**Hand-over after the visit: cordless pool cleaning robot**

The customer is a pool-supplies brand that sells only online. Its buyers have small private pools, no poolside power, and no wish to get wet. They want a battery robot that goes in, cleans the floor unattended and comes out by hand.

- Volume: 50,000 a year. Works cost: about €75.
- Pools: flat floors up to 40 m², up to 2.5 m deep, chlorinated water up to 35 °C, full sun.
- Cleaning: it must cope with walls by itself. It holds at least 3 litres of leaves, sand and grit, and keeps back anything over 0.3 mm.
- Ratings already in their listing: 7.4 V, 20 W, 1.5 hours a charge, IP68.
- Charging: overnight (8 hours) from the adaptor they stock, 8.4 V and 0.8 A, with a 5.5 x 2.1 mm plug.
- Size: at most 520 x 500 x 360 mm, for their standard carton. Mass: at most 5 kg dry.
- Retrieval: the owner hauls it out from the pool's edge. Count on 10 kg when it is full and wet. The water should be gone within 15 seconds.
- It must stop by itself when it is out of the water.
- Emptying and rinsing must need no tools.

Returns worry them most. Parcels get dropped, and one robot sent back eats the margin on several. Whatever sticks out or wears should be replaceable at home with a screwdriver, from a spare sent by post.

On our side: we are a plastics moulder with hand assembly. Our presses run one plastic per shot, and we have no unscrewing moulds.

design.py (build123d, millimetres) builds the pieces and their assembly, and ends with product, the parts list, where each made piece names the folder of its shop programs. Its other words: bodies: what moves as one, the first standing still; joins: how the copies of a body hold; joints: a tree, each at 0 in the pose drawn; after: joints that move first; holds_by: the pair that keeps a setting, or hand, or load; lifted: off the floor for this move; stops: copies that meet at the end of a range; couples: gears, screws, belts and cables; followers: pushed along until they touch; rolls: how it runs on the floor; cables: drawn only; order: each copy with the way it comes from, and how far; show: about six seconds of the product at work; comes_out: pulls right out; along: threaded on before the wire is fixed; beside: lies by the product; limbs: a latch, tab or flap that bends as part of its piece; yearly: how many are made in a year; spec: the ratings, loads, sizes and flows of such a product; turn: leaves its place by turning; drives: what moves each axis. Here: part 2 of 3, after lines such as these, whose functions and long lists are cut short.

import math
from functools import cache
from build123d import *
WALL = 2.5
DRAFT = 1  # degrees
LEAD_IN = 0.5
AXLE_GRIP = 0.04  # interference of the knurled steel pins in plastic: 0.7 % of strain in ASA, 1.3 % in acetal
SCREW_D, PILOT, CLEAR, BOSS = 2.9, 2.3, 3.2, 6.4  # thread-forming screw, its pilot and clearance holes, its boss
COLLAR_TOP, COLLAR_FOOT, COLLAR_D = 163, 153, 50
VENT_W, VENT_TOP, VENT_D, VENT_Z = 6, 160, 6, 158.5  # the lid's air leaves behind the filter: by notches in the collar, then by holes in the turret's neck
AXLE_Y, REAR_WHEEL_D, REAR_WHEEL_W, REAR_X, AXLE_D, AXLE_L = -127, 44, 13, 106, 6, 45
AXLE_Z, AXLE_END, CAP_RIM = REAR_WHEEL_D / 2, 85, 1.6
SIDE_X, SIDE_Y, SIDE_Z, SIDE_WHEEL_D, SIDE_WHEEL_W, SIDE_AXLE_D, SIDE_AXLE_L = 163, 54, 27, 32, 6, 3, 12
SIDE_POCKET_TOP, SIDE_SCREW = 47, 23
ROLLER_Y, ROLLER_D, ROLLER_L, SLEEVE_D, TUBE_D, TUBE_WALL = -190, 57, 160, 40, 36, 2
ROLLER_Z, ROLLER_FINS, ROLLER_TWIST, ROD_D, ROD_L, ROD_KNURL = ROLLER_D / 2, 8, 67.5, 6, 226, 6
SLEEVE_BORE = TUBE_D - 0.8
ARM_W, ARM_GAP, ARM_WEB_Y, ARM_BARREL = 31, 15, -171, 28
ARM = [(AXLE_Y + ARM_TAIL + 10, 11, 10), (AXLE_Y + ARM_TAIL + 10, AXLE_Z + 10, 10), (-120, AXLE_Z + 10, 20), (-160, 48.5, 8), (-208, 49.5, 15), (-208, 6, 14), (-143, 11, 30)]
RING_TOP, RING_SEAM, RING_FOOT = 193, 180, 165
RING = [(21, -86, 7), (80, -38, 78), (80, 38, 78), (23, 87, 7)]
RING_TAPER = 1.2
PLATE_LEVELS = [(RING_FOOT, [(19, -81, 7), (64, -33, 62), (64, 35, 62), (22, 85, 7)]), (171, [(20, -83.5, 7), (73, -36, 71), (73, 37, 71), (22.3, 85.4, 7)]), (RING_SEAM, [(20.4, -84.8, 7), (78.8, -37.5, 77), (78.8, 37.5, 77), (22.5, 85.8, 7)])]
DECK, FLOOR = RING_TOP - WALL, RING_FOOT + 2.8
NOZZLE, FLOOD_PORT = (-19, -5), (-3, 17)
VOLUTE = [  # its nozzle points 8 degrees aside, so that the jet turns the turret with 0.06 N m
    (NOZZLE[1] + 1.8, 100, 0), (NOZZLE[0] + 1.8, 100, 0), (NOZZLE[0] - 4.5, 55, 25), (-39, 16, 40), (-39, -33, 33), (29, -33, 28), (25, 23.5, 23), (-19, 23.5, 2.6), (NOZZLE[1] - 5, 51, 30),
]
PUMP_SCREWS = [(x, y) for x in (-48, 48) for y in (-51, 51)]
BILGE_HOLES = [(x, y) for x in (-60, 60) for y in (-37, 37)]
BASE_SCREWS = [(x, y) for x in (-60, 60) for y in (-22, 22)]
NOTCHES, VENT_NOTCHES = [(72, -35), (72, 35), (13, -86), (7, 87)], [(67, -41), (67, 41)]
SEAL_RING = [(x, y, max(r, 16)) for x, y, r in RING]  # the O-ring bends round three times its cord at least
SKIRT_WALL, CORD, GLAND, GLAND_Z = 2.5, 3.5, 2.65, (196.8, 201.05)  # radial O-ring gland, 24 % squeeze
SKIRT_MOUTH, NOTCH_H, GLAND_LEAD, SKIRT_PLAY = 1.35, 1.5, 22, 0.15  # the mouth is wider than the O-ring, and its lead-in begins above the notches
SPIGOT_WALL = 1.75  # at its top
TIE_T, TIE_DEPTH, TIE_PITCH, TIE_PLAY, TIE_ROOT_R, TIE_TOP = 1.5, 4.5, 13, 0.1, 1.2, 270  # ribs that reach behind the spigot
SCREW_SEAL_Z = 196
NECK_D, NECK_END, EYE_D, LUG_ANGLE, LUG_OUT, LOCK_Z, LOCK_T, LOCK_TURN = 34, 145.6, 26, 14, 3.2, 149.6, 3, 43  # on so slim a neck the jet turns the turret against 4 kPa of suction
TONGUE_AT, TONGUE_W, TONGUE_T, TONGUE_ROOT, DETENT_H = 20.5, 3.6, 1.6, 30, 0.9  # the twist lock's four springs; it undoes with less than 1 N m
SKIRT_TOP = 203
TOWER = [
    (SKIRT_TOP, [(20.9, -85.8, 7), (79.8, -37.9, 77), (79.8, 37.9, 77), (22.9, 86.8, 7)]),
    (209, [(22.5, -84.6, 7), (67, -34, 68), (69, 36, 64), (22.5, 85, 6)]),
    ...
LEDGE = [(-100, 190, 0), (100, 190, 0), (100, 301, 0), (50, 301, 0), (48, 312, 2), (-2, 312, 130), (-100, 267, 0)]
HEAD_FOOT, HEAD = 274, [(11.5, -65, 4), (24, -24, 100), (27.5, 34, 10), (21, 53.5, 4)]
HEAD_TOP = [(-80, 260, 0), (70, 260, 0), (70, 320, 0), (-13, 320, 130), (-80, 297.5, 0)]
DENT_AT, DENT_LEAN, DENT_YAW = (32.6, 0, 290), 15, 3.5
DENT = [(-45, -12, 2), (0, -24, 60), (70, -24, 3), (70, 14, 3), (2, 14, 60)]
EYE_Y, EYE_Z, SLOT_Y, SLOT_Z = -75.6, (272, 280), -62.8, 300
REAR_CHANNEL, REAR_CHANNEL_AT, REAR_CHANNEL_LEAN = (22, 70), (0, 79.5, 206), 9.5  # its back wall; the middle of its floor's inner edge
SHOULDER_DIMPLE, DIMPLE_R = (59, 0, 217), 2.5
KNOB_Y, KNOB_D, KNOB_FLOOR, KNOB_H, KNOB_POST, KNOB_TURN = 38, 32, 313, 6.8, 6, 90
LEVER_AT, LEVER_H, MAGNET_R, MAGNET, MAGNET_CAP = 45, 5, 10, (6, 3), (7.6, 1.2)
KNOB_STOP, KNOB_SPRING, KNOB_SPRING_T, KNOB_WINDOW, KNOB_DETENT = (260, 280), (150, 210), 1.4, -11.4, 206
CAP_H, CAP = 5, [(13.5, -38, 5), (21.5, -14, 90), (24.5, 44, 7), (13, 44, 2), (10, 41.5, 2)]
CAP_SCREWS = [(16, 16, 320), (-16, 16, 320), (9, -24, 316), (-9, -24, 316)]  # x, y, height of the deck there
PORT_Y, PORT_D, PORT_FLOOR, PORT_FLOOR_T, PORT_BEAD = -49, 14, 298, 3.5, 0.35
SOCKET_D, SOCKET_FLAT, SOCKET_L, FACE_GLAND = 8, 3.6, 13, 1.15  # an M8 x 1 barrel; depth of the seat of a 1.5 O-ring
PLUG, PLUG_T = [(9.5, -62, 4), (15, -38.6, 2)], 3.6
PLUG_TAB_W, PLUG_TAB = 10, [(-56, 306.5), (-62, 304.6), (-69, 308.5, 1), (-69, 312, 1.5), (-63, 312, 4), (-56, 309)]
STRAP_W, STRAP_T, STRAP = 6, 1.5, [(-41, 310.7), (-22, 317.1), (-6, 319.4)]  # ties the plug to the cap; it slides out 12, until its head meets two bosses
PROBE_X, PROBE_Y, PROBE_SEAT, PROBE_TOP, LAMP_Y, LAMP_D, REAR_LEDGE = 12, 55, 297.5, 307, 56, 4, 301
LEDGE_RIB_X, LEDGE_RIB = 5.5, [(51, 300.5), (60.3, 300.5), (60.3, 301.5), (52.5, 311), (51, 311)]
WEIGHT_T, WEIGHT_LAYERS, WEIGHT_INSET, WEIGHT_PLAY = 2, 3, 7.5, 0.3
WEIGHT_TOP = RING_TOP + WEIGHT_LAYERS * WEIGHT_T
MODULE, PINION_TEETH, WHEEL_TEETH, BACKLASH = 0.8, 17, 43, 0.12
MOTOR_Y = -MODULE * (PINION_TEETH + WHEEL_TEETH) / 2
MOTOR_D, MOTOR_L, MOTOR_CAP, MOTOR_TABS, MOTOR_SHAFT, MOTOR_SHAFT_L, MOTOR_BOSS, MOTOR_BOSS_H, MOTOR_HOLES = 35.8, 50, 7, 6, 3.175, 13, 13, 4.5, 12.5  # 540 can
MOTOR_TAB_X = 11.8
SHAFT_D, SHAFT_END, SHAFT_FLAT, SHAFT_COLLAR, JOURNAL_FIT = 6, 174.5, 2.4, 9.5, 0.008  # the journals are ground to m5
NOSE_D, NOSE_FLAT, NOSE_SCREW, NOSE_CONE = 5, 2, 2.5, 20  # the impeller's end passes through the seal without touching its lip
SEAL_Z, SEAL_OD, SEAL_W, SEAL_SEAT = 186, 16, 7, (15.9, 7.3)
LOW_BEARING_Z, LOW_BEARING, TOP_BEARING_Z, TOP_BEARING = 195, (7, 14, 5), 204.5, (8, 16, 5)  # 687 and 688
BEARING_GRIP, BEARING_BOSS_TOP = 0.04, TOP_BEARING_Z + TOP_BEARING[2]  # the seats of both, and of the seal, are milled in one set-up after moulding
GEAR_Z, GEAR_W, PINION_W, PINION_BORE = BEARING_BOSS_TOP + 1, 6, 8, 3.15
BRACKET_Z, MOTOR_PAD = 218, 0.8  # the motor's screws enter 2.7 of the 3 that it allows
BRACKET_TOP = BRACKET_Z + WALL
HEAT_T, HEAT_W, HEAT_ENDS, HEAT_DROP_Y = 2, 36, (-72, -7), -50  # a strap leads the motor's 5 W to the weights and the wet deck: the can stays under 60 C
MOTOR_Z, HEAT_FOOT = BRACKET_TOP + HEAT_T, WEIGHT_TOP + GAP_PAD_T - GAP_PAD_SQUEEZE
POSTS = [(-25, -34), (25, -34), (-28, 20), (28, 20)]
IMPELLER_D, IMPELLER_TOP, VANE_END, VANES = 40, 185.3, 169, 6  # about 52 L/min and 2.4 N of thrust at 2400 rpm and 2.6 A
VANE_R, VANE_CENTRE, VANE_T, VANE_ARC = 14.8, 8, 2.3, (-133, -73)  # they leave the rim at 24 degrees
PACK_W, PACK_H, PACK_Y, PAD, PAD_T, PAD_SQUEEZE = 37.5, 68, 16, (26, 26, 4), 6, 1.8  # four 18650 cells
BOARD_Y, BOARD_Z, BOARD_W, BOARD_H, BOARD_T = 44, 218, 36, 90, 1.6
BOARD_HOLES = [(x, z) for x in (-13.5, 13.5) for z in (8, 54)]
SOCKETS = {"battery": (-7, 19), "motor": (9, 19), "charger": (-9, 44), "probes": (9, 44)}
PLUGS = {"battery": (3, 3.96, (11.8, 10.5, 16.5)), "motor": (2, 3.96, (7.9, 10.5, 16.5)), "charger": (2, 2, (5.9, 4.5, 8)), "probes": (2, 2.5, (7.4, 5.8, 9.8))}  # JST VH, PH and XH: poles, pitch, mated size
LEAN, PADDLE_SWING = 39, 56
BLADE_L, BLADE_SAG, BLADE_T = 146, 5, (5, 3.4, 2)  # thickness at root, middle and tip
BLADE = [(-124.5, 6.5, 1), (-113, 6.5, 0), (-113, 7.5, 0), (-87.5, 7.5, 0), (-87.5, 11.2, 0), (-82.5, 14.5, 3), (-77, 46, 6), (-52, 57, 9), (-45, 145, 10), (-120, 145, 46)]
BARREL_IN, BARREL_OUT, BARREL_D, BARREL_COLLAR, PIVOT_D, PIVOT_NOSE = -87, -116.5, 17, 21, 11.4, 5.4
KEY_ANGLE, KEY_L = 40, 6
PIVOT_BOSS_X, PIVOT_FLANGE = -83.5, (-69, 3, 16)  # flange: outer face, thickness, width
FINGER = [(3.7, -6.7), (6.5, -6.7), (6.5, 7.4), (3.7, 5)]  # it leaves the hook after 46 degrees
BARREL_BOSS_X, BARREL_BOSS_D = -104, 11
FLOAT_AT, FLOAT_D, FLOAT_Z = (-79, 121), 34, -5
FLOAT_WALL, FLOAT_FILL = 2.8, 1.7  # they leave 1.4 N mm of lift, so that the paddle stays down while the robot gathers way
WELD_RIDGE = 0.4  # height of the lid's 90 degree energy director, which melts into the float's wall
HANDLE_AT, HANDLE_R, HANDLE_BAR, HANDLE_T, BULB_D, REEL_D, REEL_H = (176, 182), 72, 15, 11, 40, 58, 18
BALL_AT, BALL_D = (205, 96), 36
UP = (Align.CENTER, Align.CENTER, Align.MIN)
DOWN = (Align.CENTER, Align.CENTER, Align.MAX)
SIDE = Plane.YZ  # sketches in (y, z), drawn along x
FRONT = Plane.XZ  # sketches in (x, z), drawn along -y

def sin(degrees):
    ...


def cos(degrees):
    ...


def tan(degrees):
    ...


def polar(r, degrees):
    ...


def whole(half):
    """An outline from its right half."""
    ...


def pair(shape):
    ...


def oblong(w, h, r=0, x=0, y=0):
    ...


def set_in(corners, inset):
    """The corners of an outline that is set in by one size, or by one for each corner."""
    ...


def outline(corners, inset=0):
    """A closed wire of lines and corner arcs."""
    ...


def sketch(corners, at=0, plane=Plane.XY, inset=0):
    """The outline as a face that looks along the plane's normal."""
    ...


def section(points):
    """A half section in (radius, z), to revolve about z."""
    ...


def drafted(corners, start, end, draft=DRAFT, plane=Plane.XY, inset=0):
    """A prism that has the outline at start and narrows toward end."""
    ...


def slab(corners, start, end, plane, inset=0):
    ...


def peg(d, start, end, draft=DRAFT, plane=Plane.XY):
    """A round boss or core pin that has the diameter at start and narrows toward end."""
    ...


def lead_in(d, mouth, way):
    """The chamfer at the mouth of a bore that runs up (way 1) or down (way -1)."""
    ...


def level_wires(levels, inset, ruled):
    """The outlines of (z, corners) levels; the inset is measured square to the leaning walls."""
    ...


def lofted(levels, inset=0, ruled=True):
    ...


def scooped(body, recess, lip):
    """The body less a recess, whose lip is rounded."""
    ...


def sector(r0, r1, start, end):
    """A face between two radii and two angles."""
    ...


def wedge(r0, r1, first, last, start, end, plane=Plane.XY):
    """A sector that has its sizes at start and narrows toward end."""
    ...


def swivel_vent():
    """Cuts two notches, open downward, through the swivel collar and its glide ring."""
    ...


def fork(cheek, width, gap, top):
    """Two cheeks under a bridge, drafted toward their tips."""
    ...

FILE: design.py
def make_wheel_holder():
    """Origin: over the axle, under the roof of the pocket."""
    z = SIDE_Z - SIDE_POCKET_TOP
    with BuildPart() as holder:
        add(fork([(-14, 0), (-5, z - 4.5, 4), (5, z - 4.5, 4), (14, 0)], SIDE_AXLE_L + 0.4, SIDE_WHEEL_W + 1.2, 0))
        extrude(sketch(oblong(SIDE_AXLE_L - 2, SIDE_SCREW, 2, y=-SIDE_SCREW / 2 - 5), -2.8), 2.8)
        with Locations((0, -SIDE_SCREW)):
            Cylinder(CLEAR / 2, 8, mode=Mode.SUBTRACT)
        add(Pos(0, 0, z) * peg(SIDE_AXLE_D - AXLE_GRIP, -15, 15, 0, SIDE), mode=Mode.SUBTRACT)
    return holder.part


def make_pivot_cap():
    """Pressed on the outer end of a rear axle; the axis is z."""
    r = (AXLE_D - AXLE_GRIP) / 2
    with BuildPart() as cap:
        revolve(section([(0, 6), (11, 6, 2), (12, CAP_RIM), (10, CAP_RIM), (9.8, 4, 0.6), (r + 2.1, 4, 0.6), (r + 2, 0), (r, 0), (r, 3.6), (0, 3.6)]), Axis.Z)
    return cap.part


# ---------------------------------------------------------------- roller


ARM_LOOP = [(y, ROLLER_Z + side * (ARM_BARREL / 2 + flare), r) for y, side, flare, r in (
    (ARM_WEB_Y, -1, 0.4, 0), (ARM_WEB_Y, 1, 0.4, 0), (ROLLER_Y - ARM_BARREL / 2, 1, 0, ARM_BARREL / 2 - 0.3), (ROLLER_Y - ARM_BARREL / 2, -1, 0, ARM_BARREL / 2 - 0.3))]


def arm_slot(way):
    """The gap between an arm's cheeks, from its web toward +y or -y."""
    return drafted(oblong(ARM_GAP, 200), -ARM_WEB_Y - way * 1.4, -ARM_WEB_Y - way * 100, -0.6, FRONT)


def make_roller_arm_right():
    """Drawn about x = 0; the roller lies toward -x."""
    w, gap = ARM_W / 2, ARM_GAP / 2
    floor = gap + WALL + 0.6
    with BuildPart() as arm:
        for side in (1, -1):
            add(drafted(ARM, 0, side * w, plane=SIDE))
        fillet(arm.faces().sort_by(Axis.X)[-1].edges() + arm.faces().sort_by(Axis.X)[0].edges(), 1.5)
        add([arm_slot(1), arm_slot(-1)], mode=Mode.SUBTRACT)
        add(slab(ARM_LOOP, -gap - 1, gap + 1, SIDE))
        for side in (1, -1):
            add(drafted(ARM, side * (w + 0.1), side * floor, 12, SIDE, 3.4), mode=Mode.SUBTRACT)
        add(drafted(ARM_LOOP, -floor - 0.5, gap + 0.4, plane=SIDE, inset=WALL - 0.3), mode=Mode.SUBTRACT)
        add(slab([(-150, 19), (-197, 43.5), (-196, 45.5), (-149, 21)], floor - 0.5, floor + 2.9, SIDE))  # stiffening rib
        with Locations((0, AXLE_Y, AXLE_Z)):
            for side in (1, -1):
                add(peg(AXLE_D + 5, side * (floor - 0.5), side * w, plane=SIDE))
                add(peg(AXLE_D + 0.25, side * gap, side * (w + 1), -0.6, SIDE), mode=Mode.SUBTRACT)
        with Locations((0, ROLLER_Y, ROLLER_Z)):
            add(peg(ROD_D + 5.6, gap + 1, -floor, plane=SIDE))
            add(peg(ROD_D - AXLE_GRIP, 1.5, ROD_L / 2 - REAR_X, 0, SIDE), mode=Mode.SUBTRACT)
            add(peg(ROD_D - 2, 1.5, w, 0, SIDE), mode=Mode.SUBTRACT)
            add(peg(ROD_D + 0.05, 1.5, -w, -0.6, SIDE), mode=Mode.SUBTRACT)
            add(peg(9, floor + 0.1, floor - 1.8, 10, SIDE), mode=Mode.SUBTRACT)
    return arm.part


def make_roller_arm_left():
    with BuildPart() as arm:
        add(mirror(make_roller_arm_right(), Plane.YZ, mode=Mode.PRIVATE))
    return arm.part


def make_roller_sleeve():
    """Soft spiral fins, stretched over the tube; the axis is z."""
    tip, root = ROLLER_D / 2, SLEEVE_D / 2
    with BuildSketch() as star:
        Circle(root)
        with PolarLocations(0, ROLLER_FINS):
            Polygon((root - 1, -1.3), (tip, -0.6), (tip, 0.6), (root - 1, 1.3), align=None)
    with BuildPart() as sleeve:
        add(Solid.extrude_linear_with_rotation(star.face(), (0, 0, 0), (0, 0, ROLLER_L), ROLLER_TWIST))
        Cylinder(SLEEVE_BORE / 2, ROLLER_L, align=UP, mode=Mode.SUBTRACT)
    return sleeve.part


def make_roller_tube():
    with BuildPart() as tube:
        with BuildSketch():
            Circle(TUBE_D / 2)
            Circle(TUBE_D / 2 - TUBE_WALL, mode=Mode.SUBTRACT)
        extrude(amount=ROLLER_L / 2, both=True)
    return tube.part


def make_roller_end():
    """Origin: the tube's end. The spigot is solvent-welded into the tube, the hub runs on the rod."""
    spigot, bore, out = TUBE_D / 2 - TUBE_WALL - 0.05, ROD_D / 2 + 0.2, REAR_X - ARM_GAP / 2 - WALL - 1 - ROLLER_L / 2
    with BuildPart() as end:
        revolve(section([(bore + 0.1, -3), (bore + 2, -3), (bore + 2.1, 0), (spigot - 2.3, 0), (spigot - 2.1, -10), (spigot - 0.5, -10), (spigot - 0.1, -9), (spigot, 0), (SLEEVE_D / 2, 0), (SLEEVE_D / 2, 2.8, 1),
                         (13.6, 2.8), (13.4, out - 0.6), (11.4, out - 0.6), (11.2, 2.8), (bore + 2.2, 2.8), (bore + 2, out), (bore + 0.1, out), (bore, out / 2 - 1.5)]), Axis.Z)
        with PolarLocations(8.3, 4, 45):
            Cylinder(2, 8, mode=Mode.SUBTRACT)  # they flood the tube
    return end.part


def make_roller_rod():
    """Ties the two arms together; its knurled ends are pressed into them."""
    with BuildPart() as rod:
        Cylinder(ROD_D / 2, ROD_L)
        chamfer(rod.edges().filter_by(GeomType.CIRCLE), LEAD_IN)
    return rod.part


# ---------------------------------------------------------------- turret


def ring_wall(start, end, inset, draft=0.7):
    return drafted(whole(RING), start, end, draft, inset=inset)


def gland_wall(*levels):
    """A wall beside the housing's O-ring, from its (z, inset) levels."""
    return Solid.make_loft([Plane.XY.offset(z) * outline(whole(SEAL_RING), inset) for z, inset in levels], ruled=True)


def notches(spots, z):
    """Places of the drain notches in a rim, on both sides, each looking outward."""
    return [Pos(side * x, y, z) * Rot(0, 0, math.degrees(math.atan2(y, side * x))) for x, y in spots for side in (1, -1)]


def tower_hull(inset):
    """A hollow shoulder that runs into a straight, tapering tower."""
    wires = level_wires([(z, whole(half)) for z, half in TOWER], inset, ruled=False)
    return [Solid.make_loft(wires[:-1]), Solid.make_loft(wires[-2:], ruled=True)]


def head(inset=0, top=0):
    return drafted(whole(HEAD), HEAD_FOOT, 330, 3, inset=inset) & slab(HEAD_TOP, -50, 50, SIDE, top)


def dent(grow, corners=DENT):
    """The finger hollow under the grip ledge, at +x."""
    return drafted(corners, -grow, 11, -40, Plane(DENT_AT, x_dir=(sin(DENT_YAW), cos(DENT_YAW), 0), z_dir=(cos(DENT_YAW), -sin(DENT_YAW), tan(DENT_LEAN))), -grow * 0.47)


def rear_channel(grow):
    """The flute up the tower's back."""
    width, height = REAR_CHANNEL
    back = Plane(REAR_CHANNEL_AT, x_dir=(-1, 0, 0), z_dir=(0, cos(REAR_CHANNEL_LEAN), sin(REAR_CHANNEL_LEAN)))
    flute = drafted(oblong(width, height + 10, y=height / 2), -grow, 10, -30, back, -grow * 0.58)
    return flute.split(Plane.XY.offset(REAR_CHANNEL_AT[2] - grow), Keep.TOP)


@cache
def tower(inset=0):
    """The housing above its skirt as a solid; with an inset, the room inside it."""
    shoulder, shaft = tower_hull(inset)
    shaft &= slab(LEDGE, -100, 100, SIDE, inset)
    for recess in pair(dent(inset, [*DENT[:3], (70, 45, 3), (-45, 45, 3)] if inset else DENT)):  # inside, the hollow runs on upward so that the core draws
        shaft = scooped(shaft, recess, 0 if inset else 3)
    with BuildPart() as body:
        add([shoulder, shaft])
        add(head(inset, inset))
        add(rear_channel(inset), mode=Mode.SUBTRACT)
        with Locations((0, KNOB_Y)):
            add(peg(KNOB_D + 1 + 2 * inset, KNOB_FLOOR - inset, 330, -DRAFT), mode=Mode.SUBTRACT)
        with Locations((0, PORT_Y)):
            add(peg(PORT_D + 2 * inset, PORT_FLOOR - inset * PORT_FLOOR_T / WALL, 330, -0.7), mode=Mode.SUBTRACT)
    return body.part


def tie_ribs():
    """Three on each flat of the skirt: they hook behind the base's spigot, so that neither the O-ring nor the water spreads the gland."""
    tip, root, back = WEIGHT_TOP + WEIGHT_PLAY, REAR_CHANNEL_AT[2] - WALL, SKIRT_WALL + GLAND + SPIGOT_WALL + TIE_PLAY
    profile = [(0, TIE_TOP), (0, root), (back, root, TIE_ROOT_R), (back + 0.04, tip + 2 * LEAD_IN), (back + LEAD_IN, tip), (back + TIE_DEPTH, tip), (back + TIE_DEPTH + 1, TIE_TOP)]
    rib = slab(profile, -5, 5, FRONT) & drafted(oblong(40, TIE_T), tip, TIE_TOP, -0.6)
    flats = [side for side in outline(whole(SEAL_RING)).edges().filter_by(GeomType.LINE) if side.length > 2 * TIE_PITCH]
    return [Plane(flat @ 0.5, x_dir=Vector(0, 0, 1).cross(flat % 0.5), z_dir=(0, 0, 1)) * Pos(0, k * TIE_PITCH) * rib for flat in flats for k in (-1, 0, 1)]


def make_turret_housing():
    step, mouth = SKIRT_WALL + GLAND / 2 + 0.1, tower(WALL).faces().sort_by(Axis.Z)[0]
    room = tower(WALL) + Solid.extrude(mouth, (0, 0, -1))
    under_skin = tower(1) + ring_wall(RING_TOP, SKIRT_TOP, 1)
    lead_start = RING_TOP + NOTCH_H
    lead_end = lead_start + (SKIRT_WALL - SKIRT_MOUTH) / tan(GLAND_LEAD)
    with BuildPart() as housing:
        add(tower())
        add(Solid.make_loft([Plane.XY.offset(z) * outline(whole(half)) for z, half in ((RING_TOP, RING), TOWER[0])], True))
        add(drafted(oblong(10.8, 12.8, 4, y=EYE_Y + 1), *EYE_Z))  # eye for the cord, with 4 mm outside its hole
        add(room & gland_wall((GLAND_Z[1], step + 0.02), (330, step + 1.6)), mode=Mode.SUBTRACT)
        add(gland_wall((RING_TOP, SKIRT_MOUTH), (lead_start, SKIRT_MOUTH + 0.02), (lead_end, SKIRT_WALL - 0.02), (GLAND_Z[1], SKIRT_WALL + 0.02)), mode=Mode.SUBTRACT)
        add(gland_wall((GLAND_Z[1], step - 0.02), (SKIRT_TOP - 0.3, step)), mode=Mode.SUBTRACT)
        add([rib & under_skin for rib in tie_ribs()])
        add(Pos(0, EYE_Y) * peg(2.4, EYE_Z[0], 290, 0), mode=Mode.SUBTRACT)
        add(drafted(oblong(9, 6, y=SLOT_Y + 3.3), SLOT_Z + 7, SLOT_Z - WALL) & tower(1))  # keeps the wall whole under the two slots
        with Locations(*((x, SLOT_Y, SLOT_Z) for x in (-1.7, 1.7))):
            Box(1.8, 4, 8, align=UP, mode=Mode.SUBTRACT)
        with Locations(*notches(NOTCHES, RING_TOP)):
            Box(9, 5, 2 * NOTCH_H, mode=Mode.SUBTRACT)

        # Dimples in the shoulder, the slot in the flute's floor, and two ribs on the rear ledge
        add(pair(Pos(*SHOULDER_DIMPLE) * Solid.make_sphere(DIMPLE_R)), mode=Mode.SUBTRACT)
        _, y, z = REAR_CHANNEL_AT
        add(drafted(oblong(8, 1.8, 0.6, y=y + 2), z - 1.2, z + 1, -DRAFT), mode=Mode.SUBTRACT)
        add(pair(slab(LEDGE_RIB, 0, 10, SIDE) & drafted(oblong(1.8, 200, 0, LEDGE_RIB_X), REAR_LEDGE - 1, 315)))

        # Knob: its post, its stop, and a groove for its detent at each end of its turn
        with Locations((0, KNOB_Y)):
            add(peg(KNOB_POST, KNOB_FLOOR - 1, KNOB_FLOOR + 4.4, 0.6))
            add(peg(2.6, KNOB_FLOOR - 4, KNOB_FLOOR + 2.6, 0), mode=Mode.SUBTRACT)
            add(Solid.extrude(Pos(0, 0, KNOB_FLOOR - 1) * sector(8, 12, *KNOB_STOP), (0, 0, 3.5)))
            add([Pos(*polar(KNOB_D / 2, KNOB_DETENT + turn)) * peg(2.6, KNOB_FLOOR, 325, -DRAFT) for turn in (0, KNOB_TURN)], mode=Mode.SUBTRACT)

        # Water probes: screws from inside, whose tips stand in cups that are half filled with epoxy
        with Locations((PROBE_X, PROBE_Y), (-PROBE_X, PROBE_Y)):
            add([peg(7.4, REAR_LEDGE - 1, PROBE_TOP), peg(6, REAR_LEDGE - 1, PROBE_SEAT, 0)])
            add(peg(PILOT, PROBE_SEAT, PROBE_TOP, 0), mode=Mode.SUBTRACT)
            add(peg(4.2, PROBE_TOP - 3.5, PROBE_TOP + 20, -0.6), mode=Mode.SUBTRACT)
        add(Pos(0, LAMP_Y) * peg(LAMP_D, REAR_LEDGE - 5, REAR_LEDGE + 1, 0), mode=Mode.SUBTRACT)

        # Charging socket: a hole with a flat, and the seat of its O-ring
        with Locations((0, PORT_Y)):
            add(peg(SOCKET_D + 0.2, PORT_FLOOR - 5, PORT_FLOOR, 0).split(Plane.YZ.offset(SOCKET_FLAT + 0.1), Keep.BOTTOM), mode=Mode.SUBTRACT)
            add(peg(SOCKET_D + 3.8, PORT_FLOOR - FACE_GLAND, PORT_FLOOR + 1, 0), mode=Mode.SUBTRACT)

        # Bosses, and the ribs that hold the battery and the weights down
        for x, y, deck in CAP_SCREWS:
            add(Pos(x, y) * peg(BOSS, deck - 1.8, deck - 10))
            add(Pos(x, y) * peg(PILOT, deck + 2, deck - 8, 0), mode=Mode.SUBTRACT)
        for x in (-7, 7):
            add(drafted(oblong(1.8, 26, 0, x, PACK_Y - 1), 318.5, BRACKET_TOP + PACK_H + PAD_T - PAD_SQUEEZE, 0.6) & tower(1))
        boss = peg(8, SCREW_SEAL_Z, 222, -0.6) + drafted(oblong(2.2, 20), 222, WEIGHT_TOP + WEIGHT_PLAY, 0.6)
        add([Pos(x, y) * boss & under_skin for x, y in BASE_SCREWS])
        with Locations(*BASE_SCREWS):
            add(peg(PILOT + 0.1, SCREW_SEAL_Z, SCREW_SEAL_Z + 14, 0.6), mode=Mode.SUBTRACT)
    return housing.part


def over_head(corners, height):
    """A layer that has this outline and follows the head's curved top."""
    return slab(corners, 300, 330, Plane.XY) & slab(HEAD_TOP, -50, 50, SIDE, -height)


def make_top_cap():
    with BuildPart() as cap:
        add(drafted(whole(CAP), 305, 335, 2, inset=-0.5) & slab(HEAD_TOP, -50, 50, SIDE, -CAP_H))
        fillet([e for e in cap.edges() if min(v.Z for v in e.vertices()) > 314], 1.5)
        add(drafted(whole(CAP), 305, 335, 2, inset=1.7) & slab(HEAD_TOP, -50, 50, SIDE, 2.4 - CAP_H), mode=Mode.SUBTRACT)
        for x, y, deck in CAP_SCREWS:
            add(Pos(x, y) * peg(9.6, deck + 6, deck - 3) & slab(HEAD_TOP, -50, 50, SIDE, 1 - CAP_H))
        add(Pos(0, KNOB_Y - 2) * peg(4, 323.5, KNOB_FLOOR + KNOB_H + 0.2, 0))  # keeps the knob on its post
        add(slab(HEAD_TOP, -60, 60, SIDE), mode=Mode.SUBTRACT)
        add(over_head(oblong(STRAP_W + 0.6, 10, y=CAP[0][1]), STRAP_T + 0.3), mode=Mode.SUBTRACT)  # the plug's strap slides through
        for x, y, deck in CAP_SCREWS:
            add(Pos(x, y) * peg(6.2, deck + 2.4, 330, -DRAFT), mode=Mode.SUBTRACT)
            add(Pos(x, y) * peg(CLEAR, deck - 5, 330, 0), mode=Mode.SUBTRACT)
        add(drafted(oblong(17, 2.6, 1, 13, -9), 323.9, 330, -10), mode=Mode.SUBTRACT)  # groove and dimple in the top
        add(Pos(0, -4) * peg(3, 323.7, 330, -10), mode=Mode.SUBTRACT)
    return cap.part


def make_port_plug():
    """The cap's soft tip; it stops the charging port, and about 20 N at its tab pull it out."""
    r, bead = PORT_D / 2, (PORT_FLOOR + 4.2, PORT_FLOOR + 5.6)
    with BuildPart() as plug:
        add(drafted(whole(PLUG), 298, 325, 2, inset=-0.4) & slab(HEAD_TOP, -50, 50, SIDE, -PLUG_T))
        fillet([e for e in plug.edges() if min(v.Z for v in e.vertices()) > 302], 1.5)
        add(slab(PLUG_TAB, -10, 10, SIDE) & drafted(oblong(PLUG_TAB_W, 16, 4, y=PLUG_TAB[2][0] + 8.2), 303, 313, 6))
        strap = slab([*STRAP, *((y, z + STRAP_T) for y, z in reversed(STRAP))], -STRAP_W, STRAP_W, SIDE)
        add([strap & slab(plan, 300, 330, Plane.XY) for plan in (oblong(STRAP_W, 100), oblong(2 * STRAP_W - 0.4, 6, y=STRAP[-1][0]))])
        add(slab(HEAD_TOP, -60, 60, SIDE), mode=Mode.SUBTRACT)
        with Locations((0, PORT_Y)):  # a hollow stopper that bears on one bead
            stopper = [(0, 312), (r, 312), (r - 0.1, bead[1] + 0.7), (r + PORT_BEAD + 0.03, bead[1]), (r + PORT_BEAD, bead[0]), (r - 0.4, PORT_FLOOR + 2.6), (0, PORT_FLOOR + 2.6)]
            add(Solid.revolve(section(stopper), 360, Axis.Z) & slab(HEAD_TOP, -50, 50, SIDE, -1).moved(Pos(0, -PORT_Y)))
            add(peg(PORT_D - 4.4, PORT_FLOOR + 2, 307), mode=Mode.SUBTRACT)
    return plug.part


def knob_slots():
    """They cut a length of the knob's rim free as the detent's spring."""
    r, (root, tip), top = KNOB_D / 2, KNOB_SPRING, KNOB_H + 0.1
    behind = wedge(8, r - KNOB_SPRING_T, root, tip + 6, 0, top) & drafted(oblong(10, 40, 0, KNOB_WINDOW - 5), 0, top)
    return [behind, wedge(r - 2.4, r + 1, tip, tip + 7, 0, top)]


def make_switch_knob():
    """Turns its magnet over the board's reed switch, and clicks in at off and on; the housing has no opening for it."""
    r, post, (cap_d, cap_t) = KNOB_D / 2, KNOB_POST / 2, MAGNET_CAP
    with BuildPart() as knob:
        revolve(section([(0, KNOB_H), (r - 0.15, KNOB_H, 0.8), (r, 0), (r - 2, 0), (r - 2.1, 4.6), (post + 2.3, 4.6), (post + 2.2, 0), (post + 0.15, 0), (post + 0.1, 4.6), (0, 4.6)]), Axis.Z)
        add(drafted(oblong(7, 3.4, 1.4, r - 3.8), KNOB_H - 1, KNOB_H + LEVER_H, 2).rotate(Axis.Z, LEVER_AT))
        for start in (KNOB_STOP[0] - KNOB_TURN - 15, KNOB_STOP[1]):  # stop ribs
            add(wedge(post + 1.5, 11.3, start, start + 15, 4.7, 0.4))
        add(knob_slots(), mode=Mode.SUBTRACT)
        add(Pos(*polar(r + 0.1, KNOB_DETENT)) * peg(2.2, 0, KNOB_H - 1))  # detent

        # The magnet's pocket and the seat of its cap
        with Locations(polar(MAGNET_R, LEVER_AT)):
            add(peg(cap_d + 2.4, 0, 5, -DRAFT))
            add(peg(MAGNET[0] + 0.05, 0, cap_t + MAGNET[1], 0), mode=Mode.SUBTRACT)
            add(peg(cap_d + 0.05, 0, cap_t, 0), mode=Mode.SUBTRACT)
    return knob.part


def make_magnet_cap():
    """Solvent-welded into the knob, it keeps the water from the magnet."""
    with BuildPart() as cap:
        Cylinder(MAGNET_CAP[0] / 2, MAGNET_CAP[1], align=UP)
    return cap.part


def make_lamp_window():
    """A light pipe, bonded into the rear ledge."""
    with BuildPart() as window:
        revolve(section([(0, 1.5), (2.8, 1.5, 1), (2.8, 0), (LAMP_D / 2 - 0.03, 0), (LAMP_D / 2 - 0.03, -2.8), (LAMP_D / 2 - 0.3, -9), (0, -9)]), Axis.Z)
    return window.part


def pivot_seat():
    """The room for the paddle's pivot between the two layers of the ring."""
    x, t, w = PIVOT_FLANGE
    with BuildPart() as seat:
        add(Pos(0, 0, RING_SEAM) * peg(PIVOT_D + 0.1, -95, x + 1, 0, SIDE))
        for end in (RING_SEAM - 7.2, DECK):
            add(drafted(oblong(t + 0.4, w + 0.5, 0, x + t / 2), RING_SEAM, end, 0.7))
    return seat.part


def pivot_boss(side):
    """Half the boss that clamps the paddle's pivot: above the ring's seam for side 1, below it for -1."""
    with BuildPart() as boss:
        add(Pos(0, 0, RING_SEAM) * peg(BARREL_COLLAR - 1.8, -70, PIVOT_BOSS_X, plane=SIDE))
        add(drafted(oblong(200, 60, 0, PIVOT_BOSS_X + 100), RING_SEAM, RING_SEAM + side * 12), mode=Mode.INTERSECT)
    return boss.part


def pivot_pocket(end):
    """The walls round the pivot's flange."""
    x, t, w = PIVOT_FLANGE
    return drafted(oblong(t + 4.6, w + 4.6, 1, x + t / 2), RING_SEAM, end, -0.7)


def base_room(inset=0):
    return ring_wall(RING_SEAM - 1, DECK, RING_TAPER + 2 + inset)


def make_turret_base():
    """The ring's upper layer: it closes the dry housing and carries the pump's shaft."""
    pilot, spigot, spigot_top = SKIRT_MOUTH + SKIRT_PLAY, SKIRT_WALL + GLAND, GLAND_Z[1] + 1.2
    low_seat, top_seat = LOW_BEARING[1] - BEARING_GRIP, TOP_BEARING[1] - BEARING_GRIP
    with BuildPart() as base:
        loft([sketch(whole(PLATE_LEVELS[-1][1]), RING_SEAM), sketch(whole(RING), RING_TOP)], ruled=True)
        add(drafted(oblong(40, 6, 1.5, y=RING[0][1] + 1), RING_TOP, RING_TOP - 6.5))
        add(pivot_boss(1))
        add(base_room(), mode=Mode.SUBTRACT)
        for x0, x1 in (NOZZLE, FLOOD_PORT):
            add(drafted(oblong(x1 - x0, 14, 0, (x0 + x1) / 2, 87), DECK - 0.3, RING_SEAM - 1, -0.7), mode=Mode.SUBTRACT)
        add(pivot_pocket(DECK + 1))
        add(pivot_seat(), mode=Mode.SUBTRACT)

        # The housing's pilot, and the spigot for its O-ring
        add(gland_wall((RING_TOP - 1, pilot), (RING_TOP + NOTCH_H - 0.1, pilot + 0.03), (GLAND_Z[0], SKIRT_WALL + SKIRT_PLAY)))
        add(gland_wall((GLAND_Z[0], spigot - 0.03), (spigot_top - 1, spigot + 0.03), (spigot_top, spigot + LEAD_IN)))
        add(gland_wall((RING_TOP, spigot + SPIGOT_WALL + 0.15), (spigot_top, spigot + SPIGOT_WALL)), mode=Mode.SUBTRACT)

        # One boss holds the lip seal, from below, and both bearings, from above
        revolve(section([(0, SEAL_Z), (SEAL_OD / 2 + 2.4, SEAL_Z), (SEAL_OD / 2 + 2.65, RING_TOP - 1), (top_seat / 2 + 2.4, BEARING_BOSS_TOP), (0, BEARING_BOSS_TOP)]), Axis.Z)
        add(peg(SEAL_SEAT[0], SEAL_Z, SEAL_Z + SEAL_SEAT[1], 0), mode=Mode.SUBTRACT)
        add(peg(low_seat - 2, SEAL_Z, LOW_BEARING_Z + 1, 0), mode=Mode.SUBTRACT)
        add([peg(low_seat, LOW_BEARING_Z, BEARING_BOSS_TOP, 0), peg(top_seat, TOP_BEARING_Z, BEARING_BOSS_TOP, 0)], mode=Mode.SUBTRACT)
        add([lead_in(SEAL_OD, SEAL_Z, 1), lead_in(low_seat, TOP_BEARING_Z, -1), lead_in(top_seat, BEARING_BOSS_TOP, -1)], mode=Mode.SUBTRACT)

        # Posts of the motor bracket and bosses of the screws
        with Locations(*POSTS):
            add(peg(7.6, RING_TOP - 1, BRACKET_Z))
            add(peg(PILOT, BRACKET_Z + 1, BRACKET_Z - 8.5, 0), mode=Mode.SUBTRACT)
            add(peg(3.4, DECK - 1, BRACKET_Z - 11), mode=Mode.SUBTRACT)
        with Locations(*BASE_SCREWS):
            add(peg(10.4, RING_TOP - 1, SCREW_SEAL_Z))
            add(peg(7.3, SCREW_SEAL_Z - FACE_GLAND, SCREW_SEAL_Z + 1, 0), mode=Mode.SUBTRACT)
            add(peg(CLEAR, DECK - 1, SCREW_SEAL_Z, 0), mode=Mode.SUBTRACT)
        with Locations(*PUMP_SCREWS):
            add(peg(BOSS + 0.4, DECK + 1, RING_SEAM))
            add(peg(PILOT, RING_SEAM - 1, DECK, 0), mode=Mode.SUBTRACT)
    return base.part


WEIGHT_PLAN = set_in(whole(SEAL_RING), WEIGHT_INSET)

WEIGHT_HOLES = [(22, (0, 0)), *((8.5, spot) for spot in POSTS), *((11.5, spot) for spot in BASE_SCREWS)]


def make_turret_weight():
    """Lies dry on the base's deck, which it backs against the water's pressure."""
    with BuildPart() as weight:
        with BuildSketch():
            add(sketch(WEIGHT_PLAN))
            for d, spot in WEIGHT_HOLES:
                with Locations(spot):
                    Circle(d / 2, mode=Mode.SUBTRACT)
        extrude(amount=WEIGHT_T)
    return weight.part


def plate_body(inset=0):
    levels = [(z, whole(half)) for z, half in PLATE_LEVELS]
    if inset:
        levels[-1] = (RING_SEAM + 1, levels[-1][1])
    with BuildPart() as body:
        add(lofted(levels, inset * 0.8))
        if inset:
            split(bisect_by=Plane.XY.offset(RING_FOOT + inset * (FLOOR - RING_FOOT) / WALL), keep=Keep.TOP)
        else:
            revolve(section([(NECK_D / 2, RING_FOOT), (100, RING_FOOT + 70 * tan(0.8)), (100, 160), (NECK_D / 2, 160)]), Axis.Z, mode=Mode.SUBTRACT)
    return body.part


def make_pump_plate():
    """The ring's lower layer: volute, nozzle, and the neck on which the turret swivels."""
    neck, eye = NECK_D / 2, EYE_D / 2
    with BuildPart() as volute:
        add(drafted(VOLUTE, FLOOR - 1, DECK - 0.1, 0.6, inset=-2.2))
        add(plate_body(1.5).split(Plane.XY.offset(RING_SEAM), Keep.BOTTOM) + base_room(0.35), mode=Mode.INTERSECT)
    with BuildPart() as plate:
        add([plate_body(), pivot_boss(-1)])
        add(plate_body(WALL), mode=Mode.SUBTRACT)
        add(volute.part)
        add(drafted(VOLUTE, FLOOR, DECK + 1, -0.6), mode=Mode.SUBTRACT)
        add(drafted(oblong(FLOOD_PORT[1] - FLOOD_PORT[0] - 0.8, 14, 0, sum(FLOOD_PORT) / 2, 87), FLOOR, RING_SEAM + 1, -0.7), mode=Mode.SUBTRACT)
        add(pivot_pocket(RING_FOOT) & plate_body(0.5))
        add(pivot_seat(), mode=Mode.SUBTRACT)
        with Locations(*notches(VENT_NOTCHES, RING_SEAM)):
            Box(10, 4, 2.4, mode=Mode.SUBTRACT)
        add([Pos(x, y) * peg(11, RING_FOOT, RING_SEAM) & plate_body(0.5) for x, y in PUMP_SCREWS])
        with Locations(*BILGE_HOLES):
            add(peg(3.5, RING_FOOT - 1, RING_SEAM - 3, 0), mode=Mode.SUBTRACT)
        with Locations(*PUMP_SCREWS):
            add(peg(6.6, RING_SEAM - 3.5, RING_FOOT - 1, -DRAFT), mode=Mode.SUBTRACT)
            add(peg(CLEAR, RING_SEAM - 4, RING_SEAM + 1, 0), mode=Mode.SUBTRACT)

        # Neck, funnel inlet with its finger guard, and the four lugs of the twist lock
        revolve(section([(neck, RING_FOOT + 1), (neck - 0.25, NECK_END), (neck - 2.3, NECK_END), (neck - 2.7, RING_FOOT + 1)]), Axis.Z)
        revolve(section([(0, FLOOR + 1), (eye, FLOOR + 1), (eye, FLOOR - 0.8), (neck - 2.8, RING_FOOT), (neck - 2.8, RING_FOOT - 1), (0, RING_FOOT - 1)]), Axis.Z, mode=Mode.SUBTRACT)
        add([slab(oblong(*bar), RING_FOOT, FLOOR - 0.3, Plane.XY) for bar in ((EYE_D + 4, 2), (2, EYE_D + 4))])
        add(Rot(0, 0, 45) * Pos(0, 0, VENT_Z) * peg(VENT_D, -neck - 1, neck + 1, 0, SIDE), mode=Mode.SUBTRACT)  # air holes, between the lugs
        with PolarLocations(0, 4):
            add(Solid.extrude(Pos(0, 0, NECK_END) * sector(neck - 1, neck + LUG_OUT, -LUG_ANGLE, LUG_ANGLE), (0, 0, LOCK_Z - NECK_END)))
    return plate.part


def make_glide_ring():
    """The swivel's replaceable bearing; the lugs pass through its notches."""
    bore, out = NECK_D / 2 + 0.25, COLLAR_D / 2
    with BuildPart() as ring:
        revolve(section([(bore, COLLAR_TOP - 1), (out - 2.4, COLLAR_TOP - 1), (out - 2.2, COLLAR_FOOT), (out - 0.1, COLLAR_FOOT), (out + 0.07, COLLAR_TOP), (out + 8, COLLAR_TOP), (out + 8, RING_FOOT - 0.3), (out - 2, RING_FOOT), (bore, RING_FOOT)]), Axis.Z)
        with PolarLocations(0, 4):
            add(Solid.extrude(Pos(0, 0, COLLAR_TOP - 2) * sector(bore - 1, NECK_D / 2 + LUG_OUT + 0.4, -LUG_ANGLE - 1.5, LUG_ANGLE + 1.5), (0, 0, 5)), mode=Mode.SUBTRACT)
        add(Pos(0, out + 5) * peg(3, COLLAR_TOP + 1, COLLAR_TOP - 2.5, 0))
        add(swivel_vent(), mode=Mode.SUBTRACT)
    return ring.part


def tongue_room(play, low, high):
    """The room round one of the locking plate's spring tongues."""
    return slab(oblong(TONGUE_ROOT - 10, TONGUE_W + 2 * play, 0, TONGUE_ROOT / 2 + 5), low, high, Plane.XY).rotate(Axis.Z, TONGUE_AT)


def make_locking_plate():
    """Twists onto the neck's lugs from below, over four sprung detents and up to a stop."""
    bore, lug, rim, top = NECK_D / 2 + 0.2, NECK_D / 2 + LUG_OUT, TONGUE_ROOT + 3, LOCK_Z + LOCK_T
    half = TONGUE_W / 2
    ramp = [(-half, LOCK_Z + 1), (-half, LOCK_Z), (DETENT_H - half, LOCK_Z - DETENT_H), (-0.3, LOCK_Z - DETENT_H), (half, LOCK_Z), (half, LOCK_Z + 1)]
    with BuildPart() as plate:
        revolve(section([(bore, top), (bore, LOCK_Z), (rim - 2.4, LOCK_Z), (rim - 2.3, LOCK_Z - 5), (rim - 0.15, LOCK_Z - 5), (rim, top)]), Axis.Z)
        with PolarLocations(0, 4):
            add(Solid.extrude(Pos(0, 0, LOCK_Z) * sector(bore - 1, lug + 0.4, LOCK_TURN - LUG_ANGLE - 1.5, LOCK_TURN + LUG_ANGLE + 1.5), (0, 0, LOCK_T)), mode=Mode.SUBTRACT)
            add(tongue_room(1, LOCK_Z, top) - tongue_room(0, LOCK_Z, LOCK_Z + TONGUE_T), mode=Mode.SUBTRACT)
            add(slab(ramp, bore + 0.1, lug + 0.5, SIDE).rotate(Axis.Z, TONGUE_AT))  # detent
            add(Solid.extrude(Pos(0, 0, LOCK_Z) * sector(bore + 0.3, lug + 2, -LUG_ANGLE - 8, -LUG_ANGLE - 0.1), (0, 0, -3)))  # stop
            add(drafted(oblong(10, 2.6, 1, rim + 3), top, LOCK_Z - 9).rotate(Axis.Z, -20))  # finger wings
    return plate.part


# ---------------------------------------------------------------- pump drive


def gear(teeth):
    """An involute spur gear's outline, 20 degrees, with a tooth on +x."""
    pitch = MODULE * teeth / 2
    base, tip, root = pitch * cos(20), pitch + MODULE, pitch - 1.25 * MODULE
    start = max(base, root + 0.05)

    def involute(r):
        return math.degrees(math.tan(math.acos(base / r)) - math.acos(base / r))

    def flank(r, side, centre):
        return polar(r, centre + side * (90 / teeth - math.degrees(BACKLASH / 2 / pitch) + involute(pitch) - involute(max(r, start))))

    edges = []
    for k in range(teeth):
        a, radii = k * 360 / teeth, (start, (start + tip) / 2, tip)
        edges += [
            Edge.make_line(flank(root, -1, a), flank(start, -1, a)),
            Edge.make_three_point_arc(*(flank(r, -1, a) for r in radii)),
            Edge.make_line(flank(tip, -1, a), flank(tip, 1, a)),
            Edge.make_three_point_arc(*(flank(r, 1, a) for r in reversed(radii))),
            Edge.make_line(flank(start, 1, a), flank(root, 1, a)),
            Edge.make_line(flank(root, 1, a), flank(root, -1, a + 360 / teeth)),
        ]
    return Face(Wire(edges))


def d_bore(d, flat, start, end, play, draft=0):
    """The hole for a flatted end of the shaft; the flat looks along +x."""
    return peg(d + play, start, end, -draft).split(Plane((flat + play / 2, 0, start), z_dir=(cos(draft), 0, -sin(draft))), Keep.BOTTOM)


def make_pinion():
    with BuildPart() as pinion:
        extrude(gear(PINION_TEETH), PINION_W, dir=(0, 0, 1))
        Cylinder(PINION_BORE / 2, PINION_W, align=UP, mode=Mode.SUBTRACT)
    return pinion.part


def make_gear_wheel():
    rim = MODULE * (WHEEL_TEETH / 2 - 1.25) - 2.2
    with BuildPart() as wheel:
        extrude(gear(WHEEL_TEETH), GEAR_W, dir=(0, 0, 1))
        for z0, z1 in ((0, 1.8), (GEAR_W, GEAR_W - 1.8)):
            revolve(section([(5.4, z0), (rim, z0), (rim - 0.2, z1), (5.6, z1)]), Axis.Z, mode=Mode.SUBTRACT)
        add(d_bore(SHAFT_D, SHAFT_FLAT, -1, GEAR_W + 1, -0.06), mode=Mode.SUBTRACT)
    return wheel.part


SHAFT_TOP, NOSE_END = GEAR_Z + GEAR_W, IMPELLER_TOP - 2.3
TRACK_START = NOSE_END + (SHAFT_D - NOSE_D) / 2 / tan(NOSE_CONE)
# Diameter, start and end of the seal's track and the two journals, which are ground; each passes freely through the bearing above it
SHAFT_SEATS = [
    (SHAFT_D, TRACK_START, LOW_BEARING_Z - 1),
    (LOW_BEARING[0] + JOURNAL_FIT, LOW_BEARING_Z - 1, LOW_BEARING_Z + LOW_BEARING[2]),
    (TOP_BEARING[0] + JOURNAL_FIT, LOW_BEARING_Z + LOW_BEARING[2], BEARING_BOSS_TOP),
]
SHAFT_FLATS = [(SHAFT_END, NOSE_END, NOSE_FLAT), (GEAR_Z, SHAFT_TOP, SHAFT_FLAT)]
SHAFT_CHAMFER, SHAFT_TAP, SHAFT_DRILL, NOSE_TAP_DRILL = 0.3, 7, 10, 2.05


def make_pump_shaft():
    edge, nose, bore = SHAFT_CHAMFER, NOSE_D / 2, NOSE_TAP_DRILL / 2
    profile = [(0, SHAFT_END + SHAFT_DRILL), (bore, SHAFT_END + SHAFT_DRILL - 0.6), (bore, SHAFT_END + SHAFT_TAP), (NOSE_SCREW / 2, SHAFT_END + SHAFT_TAP), (NOSE_SCREW / 2, SHAFT_END)]  # M2.5
    profile += [(nose - edge, SHAFT_END), (nose, SHAFT_END + edge), (nose, NOSE_END)]
    for d, start, end in SHAFT_SEATS:
        profile += [(d / 2 - edge, start), (d / 2, start + edge)] if d > SHAFT_D else [(d / 2, start)]
        profile.append((d / 2, end))
    profile += [(SHAFT_COLLAR / 2, BEARING_BOSS_TOP), (SHAFT_COLLAR / 2, GEAR_Z), (SHAFT_D / 2, GEAR_Z), (SHAFT_D / 2, SHAFT_TOP - edge), (SHAFT_D / 2 - edge, SHAFT_TOP), (0, SHAFT_TOP)]
    with BuildPart() as shaft:
        revolve(section(profile), Axis.Z)
        for start, end, flat in SHAFT_FLATS:
            with Locations((flat + 2, 0, start)):
                Box(4, 10, end - start, align=UP, mode=Mode.SUBTRACT)
    return shaft.part


def make_impeller():
    """Turns clockwise from above; its six vanes curve backward."""
    r, under = IMPELLER_D / 2, IMPELLER_TOP - 2.3
    vane = Pos(VANE_CENTRE, 0) * wedge(VANE_R - VANE_T / 2, VANE_R + VANE_T / 2, *VANE_ARC, under + 0.5, VANE_END)
    with BuildPart() as impeller:
        revolve(section([(0, IMPELLER_TOP), (r, IMPELLER_TOP), (r, under), (5.2, under), (4.9, SHAFT_END - WALL, 1), (0, SHAFT_END - WALL)]), Axis.Z)
        with PolarLocations(0, VANES):
            add(vane)
        add(d_bore(NOSE_D, NOSE_FLAT, SHAFT_END, under, 0.02, 0.6), mode=Mode.SUBTRACT)
        add(peg(SHAFT_D + 0.2, under, IMPELLER_TOP + 1, 0), mode=Mode.SUBTRACT)
        add(peg(NOSE_SCREW + 0.2, VANE_END, SHAFT_END + 1, 0), mode=Mode.SUBTRACT)
    return impeller.part


CRADLE_BACK = PACK_Y + PACK_W / 2 + 0.4


MOTOR_SCREWS = [(side * MOTOR_HOLES, MOTOR_Y) for side in (1, -1)]


def make_motor_bracket():
    """Carries the motor, the battery and the board."""
    foot, top = BRACKET_TOP - 1, BOARD_Z + BOARD_HOLES[1][1] + 6
    with BuildPart() as bracket:
        extrude(sketch(whole([(14, -46, 8), (32, -38, 6), (34, 26, 6), (22, CRADLE_BACK + 2.6, 0)]), BRACKET_Z), WALL)
        for side in (1, -1):  # the battery's cradle
            add(drafted(oblong(2.2, PACK_W + 4, 0, side * (PACK_W / 2 + 1.5), PACK_Y - 0.3), foot, BRACKET_TOP + 22, 0.7))
            add(drafted(oblong(14, 2.2, 0, side * (PACK_W / 2 - 4.4), PACK_Y - PACK_W / 2 - 1.2), foot, BRACKET_TOP + 22, 0.7))
        add(slab([(CRADLE_BACK, foot), (CRADLE_BACK + 2.6, foot), (CRADLE_BACK + 2.6, top), (CRADLE_BACK + 0.8, top)], -22, 22, SIDE) & drafted(oblong(43, 200), foot, top + 1))
        for x, z in BOARD_HOLES:
            with Locations((x, 0, BOARD_Z + z)):
                add(peg(BOSS, -CRADLE_BACK - 2, -BOARD_Y, plane=FRONT))
                add(peg(PILOT, -CRADLE_BACK + 1, -BOARD_Y - 1, 0, FRONT), mode=Mode.SUBTRACT)
        with Locations(*MOTOR_SCREWS):
            add(peg(7, BRACKET_Z + 1, BRACKET_Z - MOTOR_PAD, 0))
        with Locations(*POSTS):
            add(peg(10.2, BRACKET_Z + 1, BRACKET_Z - 2, 0))
            add(peg(6.8, BRACKET_Z, BRACKET_Z - 3, -4), mode=Mode.SUBTRACT)
        with BuildSketch(Plane.XY.offset(BRACKET_Z - 1)):
            with Locations(*POSTS, *MOTOR_SCREWS):
                Circle(CLEAR / 2)
            with Locations((0, MOTOR_Y)):
                Circle(MOTOR_BOSS / 2 + 0.05)
        extrude(amount=WALL + 1, mode=Mode.SUBTRACT)
    return bracket.part


HEAT_HOLES = [(MOTOR_BOSS + 0.2, (0, MOTOR_Y)), *((CLEAR + 0.2, spot) for spot in MOTOR_SCREWS)]


def make_heat_strap():
    """Clamped under the motor's face, with heat paste; its foot presses a gap pad onto the weights."""
    (toe, end), t = HEAT_ENDS, HEAT_T
    side = [(end, BRACKET_TOP), (end, MOTOR_Z), (HEAT_DROP_Y - t, MOTOR_Z, 2 * t), (HEAT_DROP_Y - t, HEAT_FOOT + t, t), (toe, HEAT_FOOT + t), (toe, HEAT_FOOT), (HEAT_DROP_Y, HEAT_FOOT, 2 * t), (HEAT_DROP_Y, BRACKET_TOP, t)]
    with BuildPart() as strap:
        extrude(sketch(side, plane=SIDE), HEAT_W / 2, both=True)
        with BuildSketch(Plane.XY.offset(BRACKET_TOP)):
            for d, spot in HEAT_HOLES:
                with Locations(spot):
                    Circle(d / 2)
        extrude(amount=t, mode=Mode.SUBTRACT)
    return strap.part


def make_board():
    """Origin: the middle of its lower edge."""
    with BuildPart() as board:
        with BuildSketch():
            with Locations((0, BOARD_H / 2)):
                RectangleRounded(BOARD_W, BOARD_H, 2)
            with Locations(*BOARD_HOLES):
                Circle(CLEAR / 2, mode=Mode.SUBTRACT)
            for name in ("battery", "motor"):  # JST VH pins
                poles, pitch, _ = PLUGS[name]
                with Locations(SOCKETS[name]), GridLocations(pitch, 0, poles, 1):
                    Circle(0.85, mode=Mode.SUBTRACT)
        extrude(amount=BOARD_T)
    return board.part


def make_battery_pad():
    with BuildPart() as pad:
        with BuildSketch():
            RectangleRounded(*PAD)
        extrude(amount=PAD_T)
    return pad.part


# ---------------------------------------------------------------- paddle


def blade_sheet(low, high):
    """What lies between two sets of heights above the blade's curved middle face, at its root, middle and tip."""
    middle = ((0, 0), (BLADE_L / 2, BLADE_SAG), (BLADE_L, 0))
    arcs = [Edge.make_three_point_arc(*((-140, y, z + lift) for (y, z), lift in zip(middle, lifts))) for lifts in (low, high)]
    return Solid.extrude(Face(Wire([arcs[0], Edge.make_line(arcs[0] @ 1, arcs[1] @ 1), arcs[1], Edge.make_line(arcs[1] @ 0, arcs[0] @ 0)])), (110, 0, 0))


def keys(length, out, first, last):
    """Two sectors about x: the pivot's keys, or the grooves in which they limit the paddle's swing."""
    return [wedge(PIVOT_D / 2 - 1, out, first + turn, last + turn, BARREL_IN + 1, BARREL_IN - length, SIDE) for turn in (0, 180)]


def make_paddle():
    r, collar = BARREL_D / 2, BARREL_COLLAR / 2
    with BuildPart() as paddle:
        extrude(sketch(BLADE, -10), 20)
        add(blade_sheet([-t / 2 for t in BLADE_T], [t / 2 for t in BLADE_T]), mode=Mode.INTERSECT)
        barrel = [(BARREL_IN, 0), (BARREL_IN, collar), (BARREL_IN - 7, collar), (BARREL_IN - 8.5, r), (BARREL_OUT + 1, r), (BARREL_OUT, 4), (BARREL_OUT, 0)]
        revolve(sketch(barrel), Axis.X)
        add(Pos(BARREL_BOSS_X, 0) * peg(BARREL_BOSS_D, -5, -r - 0.8, 3))
        add(drafted(FINGER, BARREL_OUT + 1.2, BLADE[0][0], 0.6, SIDE).rotate(Axis.X, -LEAN))
        add(peg(PIVOT_D + 0.6, BARREL_IN, BARREL_OUT + 5, 0.6, SIDE), mode=Mode.SUBTRACT)
        add(peg(PIVOT_NOSE + 0.4, BARREL_OUT + 6, BARREL_OUT, 0, SIDE), mode=Mode.SUBTRACT)
        add(peg(7.3, BARREL_OUT + 3, BARREL_OUT - 1, 0, SIDE), mode=Mode.SUBTRACT)
        add(keys(KEY_L + 0.4, collar - 2, -LEAN - KEY_ANGLE / 2 - PADDLE_SWING, KEY_ANGLE / 2 - LEAN), mode=Mode.SUBTRACT)
        with Locations(FLOAT_AT):  # the float's wall
            wall = peg(FLOAT_D, 8, FLOAT_Z) - peg(FLOAT_D - 2 * FLOAT_WALL - 0.9, 8, FLOAT_Z - 1, -DRAFT)
            add(wall & blade_sheet([-20] * 3, [0] * 3).moved(Pos(-FLOAT_AT[0], -FLOAT_AT[1])))
    return paddle.part


def make_float_lid():
    """Welded on, it shuts air in under the blade's tip."""
    r = FLOAT_D / 2 - 0.2
    seam = r - FLOAT_WALL / 2
    with BuildPart() as lid:
        revolve(section([(0, -2), (r, -2, 1), (r, 0), (r - FLOAT_WALL - 0.15, 0), (r - FLOAT_WALL - 0.25, FLOAT_FILL), (0, FLOAT_FILL)]), Axis.Z)
        revolve(section([(seam - WELD_RIDGE, 0), (seam + WELD_RIDGE, 0), (seam, WELD_RIDGE)]), Axis.Z)
    return lid.part


def make_paddle_pivot():
    """Clamped between the ring's layers; its collar shows beside the barrel. The axis is x."""
    x, t, w = PIVOT_FLANGE
    r, shoulder = PIVOT_D / 2, BARREL_OUT + 5.3
    with BuildPart() as pivot:
        stem = [(x + 1, r), (PIVOT_BOSS_X - 0.1, r), (PIVOT_BOSS_X - 0.5, BARREL_COLLAR / 2), (BARREL_IN + 0.6, BARREL_COLLAR / 2), (BARREL_IN + 0.2, r), (shoulder + 0.3, r - 0.3),
                (shoulder, PIVOT_NOSE / 2), (BARREL_OUT + 2.7, PIVOT_NOSE / 2), (BARREL_OUT + 2.7, PILOT / 2), (x + 1, PILOT / 2)]
        revolve(sketch(stem), Axis.X)
        for end in (7, -7):
            extrude(sketch(oblong(t, w, 0, x + t / 2)), end, taper=0.7)
        add(peg(6.9, x + t + 1, shoulder + 6, 0.7, SIDE), mode=Mode.SUBTRACT)
        add(keys(KEY_L, BARREL_COLLAR / 2 - 2.3, -KEY_ANGLE / 2, KEY_ANGLE / 2))
    return pivot.part


# ---------------------------------------------------------------- retrieval float


def make_float_handle():
    """A triangular grip round the float's dome; its underside lies on z = 0."""
    corners, r = [(*polar(HANDLE_R, a), 6) for a in (0, 120, 240)], BULB_D / 2
    with BuildPart() as handle:
        add(drafted(corners, 0, HANDLE_T, 2))
        add(drafted(corners, -1, HANDLE_T + 1, -2, inset=HANDLE_BAR + 3), mode=Mode.SUBTRACT)
        add(drafted(corners, -1, HANDLE_T - 2.2, 2, inset=2.2) - drafted(corners, -1, HANDLE_T, -2, inset=HANDLE_BAR + 0.8), mode=Mode.SUBTRACT)
        revolve(section([(0, 0), (r + 0.3, 0), (r, r + 6, r - 1), (0, r + 6)]), Axis.Z)
        revolve(section([(0, 0), (r - 1.9, 0), (r - 2.2, r + 3.8, r - 3.2), (0, r + 3.8)]), Axis.Z, mode=Mode.SUBTRACT)
    return handle.part


def make_float_reel():
    """Welded under the dome, it shuts the air in; spare cord is wound on its drum."""
    r = BULB_D / 2
    with BuildPart() as reel:
        revolve(section([(0, 0), (REEL_D / 2, 0), (REEL_D / 2, 2.2), (r + 0.6, 2.2), (r + 0.3, REEL_H), (r - 2, REEL_H), (r - 2.1, REEL_H + 2), (r - 3.4, REEL_H + 2), (r - 3.4, REEL_H), (r - 3.7, REEL_H - 1), (r - 3.9, 2.2), (0, 2.2)]), Axis.Z)
    return reel.part


def make_ball_half():
    """Two are welded together round the cord's sleeve."""
    r = BALL_D / 2
    with BuildPart() as half:
        Sphere(r)
        Sphere(r - 2, mode=Mode.SUBTRACT)
        split(bisect_by=Plane.XY)
        add(peg(8.4, r - 1.2, 0))
        tongue = section([(r - 3.3, -1.5), (r - 2.2, -1.5), (r - 2.15, 0), (r - 1, 0), (r - 2.6, 7.5), (r - 3.5, 7.5)])
        add([Solid.revolve(tongue.rotate(Axis.Z, start), 16, Axis.Z) for start in (22, 142, 262)])  # they locate the other half
        add(peg(4, 0, r + 1, -0.6), mode=Mode.SUBTRACT)
    return half.part


# ---------------------------------------------------------------- bought parts


def make_screw(d, length, head_d, tip, head_h=2.4):
    """A cross-recessed pan head on z = 0; the shank points down."""
    with BuildPart() as screw:
        revolve(section([(0, head_h), (head_d / 2, head_h, 1.2), (head_d / 2, 0), (d / 2, 0), (d / 2, tip - length), (d / 2 - tip / 2, -length), (0, -length)]), Axis.Z)
        with Locations((0, 0, head_h)):
            Box(3, 0.7, 2.6, mode=Mode.SUBTRACT)
            Box(0.7, 3, 2.6, mode=Mode.SUBTRACT)
    return screw.part


def make_ring(bore, outside, height):
    """A washer, or one ring of a bearing."""
    with BuildPart() as ring:
        with BuildSketch():
            Circle(outside / 2)
            Circle(bore / 2, mode=Mode.SUBTRACT)
        extrude(amount=height)
    return ring.part


def make_pin(d, length, edge=0.3):
    with BuildPart() as pin:
        Cylinder(d / 2, length, align=UP)
        chamfer(pin.edges().filter_by(GeomType.CIRCLE), edge)
    return pin.part


def make_o_ring(bore, cord):
    with BuildPart() as ring:
        Torus((bore + cord) / 2, cord / 2)
    return ring.part


def make_housing_seal():
    """An O-ring, lying as it does round the base's spigot."""
    path = outline(whole(SEAL_RING), SKIRT_WALL + GLAND / 2)
    with BuildPart() as seal:
        sweep(Plane(path @ 0, z_dir=path % 0) * Face(Wire.make_circle(CORD / 2)), path)
    return seal.part


def make_shaft_seal():
    """The sprung lip and the guard lip have grease between them."""
    r, h, w = SHAFT_D / 2, (SEAL_OD - SHAFT_D) / 2, SEAL_W
    case = [(0.93, 0), (1, 0.1), (1, 0.9), (0.93, 1), (0.76, 1), (0.72, 0.95), (0.72, 0.28)]
    lip = [(0.3, 0.28), (0.25, 0.42), (0.3, 0.56), (0.3, 0.76), (0.36, 0.8), (0.36, 0.88), (0.3, 0.95), (0.23, 0.95), (0, 0.72), (0.17, 0.3), (0.14, 0.2), (0, 0.08), (0.03, 0.02), (0.2, 0.08), (0.26, 0)]
    with BuildPart() as seal:
        revolve(section([*((r + a * h, b * w) for a, b in case), *((r + a * w, b * w) for a, b in lip)]), Axis.Z)
    return seal.part


def make_motor():
    """The can's front lies on z = 0, the can below it."""
    with BuildPart() as motor:
        Cylinder(MOTOR_D / 2, MOTOR_L - MOTOR_CAP, align=DOWN)
        fillet(motor.faces().sort_by(Axis.Z)[-1].edges(), 0.9)
        add(peg(MOTOR_D - 1, MOTOR_CAP - MOTOR_L, -MOTOR_L, 0))
        Cylinder(MOTOR_BOSS / 2, MOTOR_BOSS_H, align=UP)
        Cylinder(MOTOR_SHAFT / 2 + 0.02, 2 * MOTOR_BOSS_H + 2, mode=Mode.SUBTRACT)
        with Locations((0, 0, -MOTOR_L)):
            Cylinder(MOTOR_BOSS / 2, MOTOR_TABS / 2, align=DOWN)
        with Locations((-MOTOR_TAB_X, 0, -MOTOR_L), (MOTOR_TAB_X, 0, -MOTOR_L)):
            Box(0.4, 3.6, MOTOR_TABS, align=DOWN)
        with Locations((-MOTOR_HOLES, 0), (MOTOR_HOLES, 0)):
            Cylinder(1.5, 6, mode=Mode.SUBTRACT)
        with Locations((0, MOTOR_D / 2, -12), (0, -MOTOR_D / 2, -12)):
            Box(12.5, 4, 12, mode=Mode.SUBTRACT)
    return motor.part
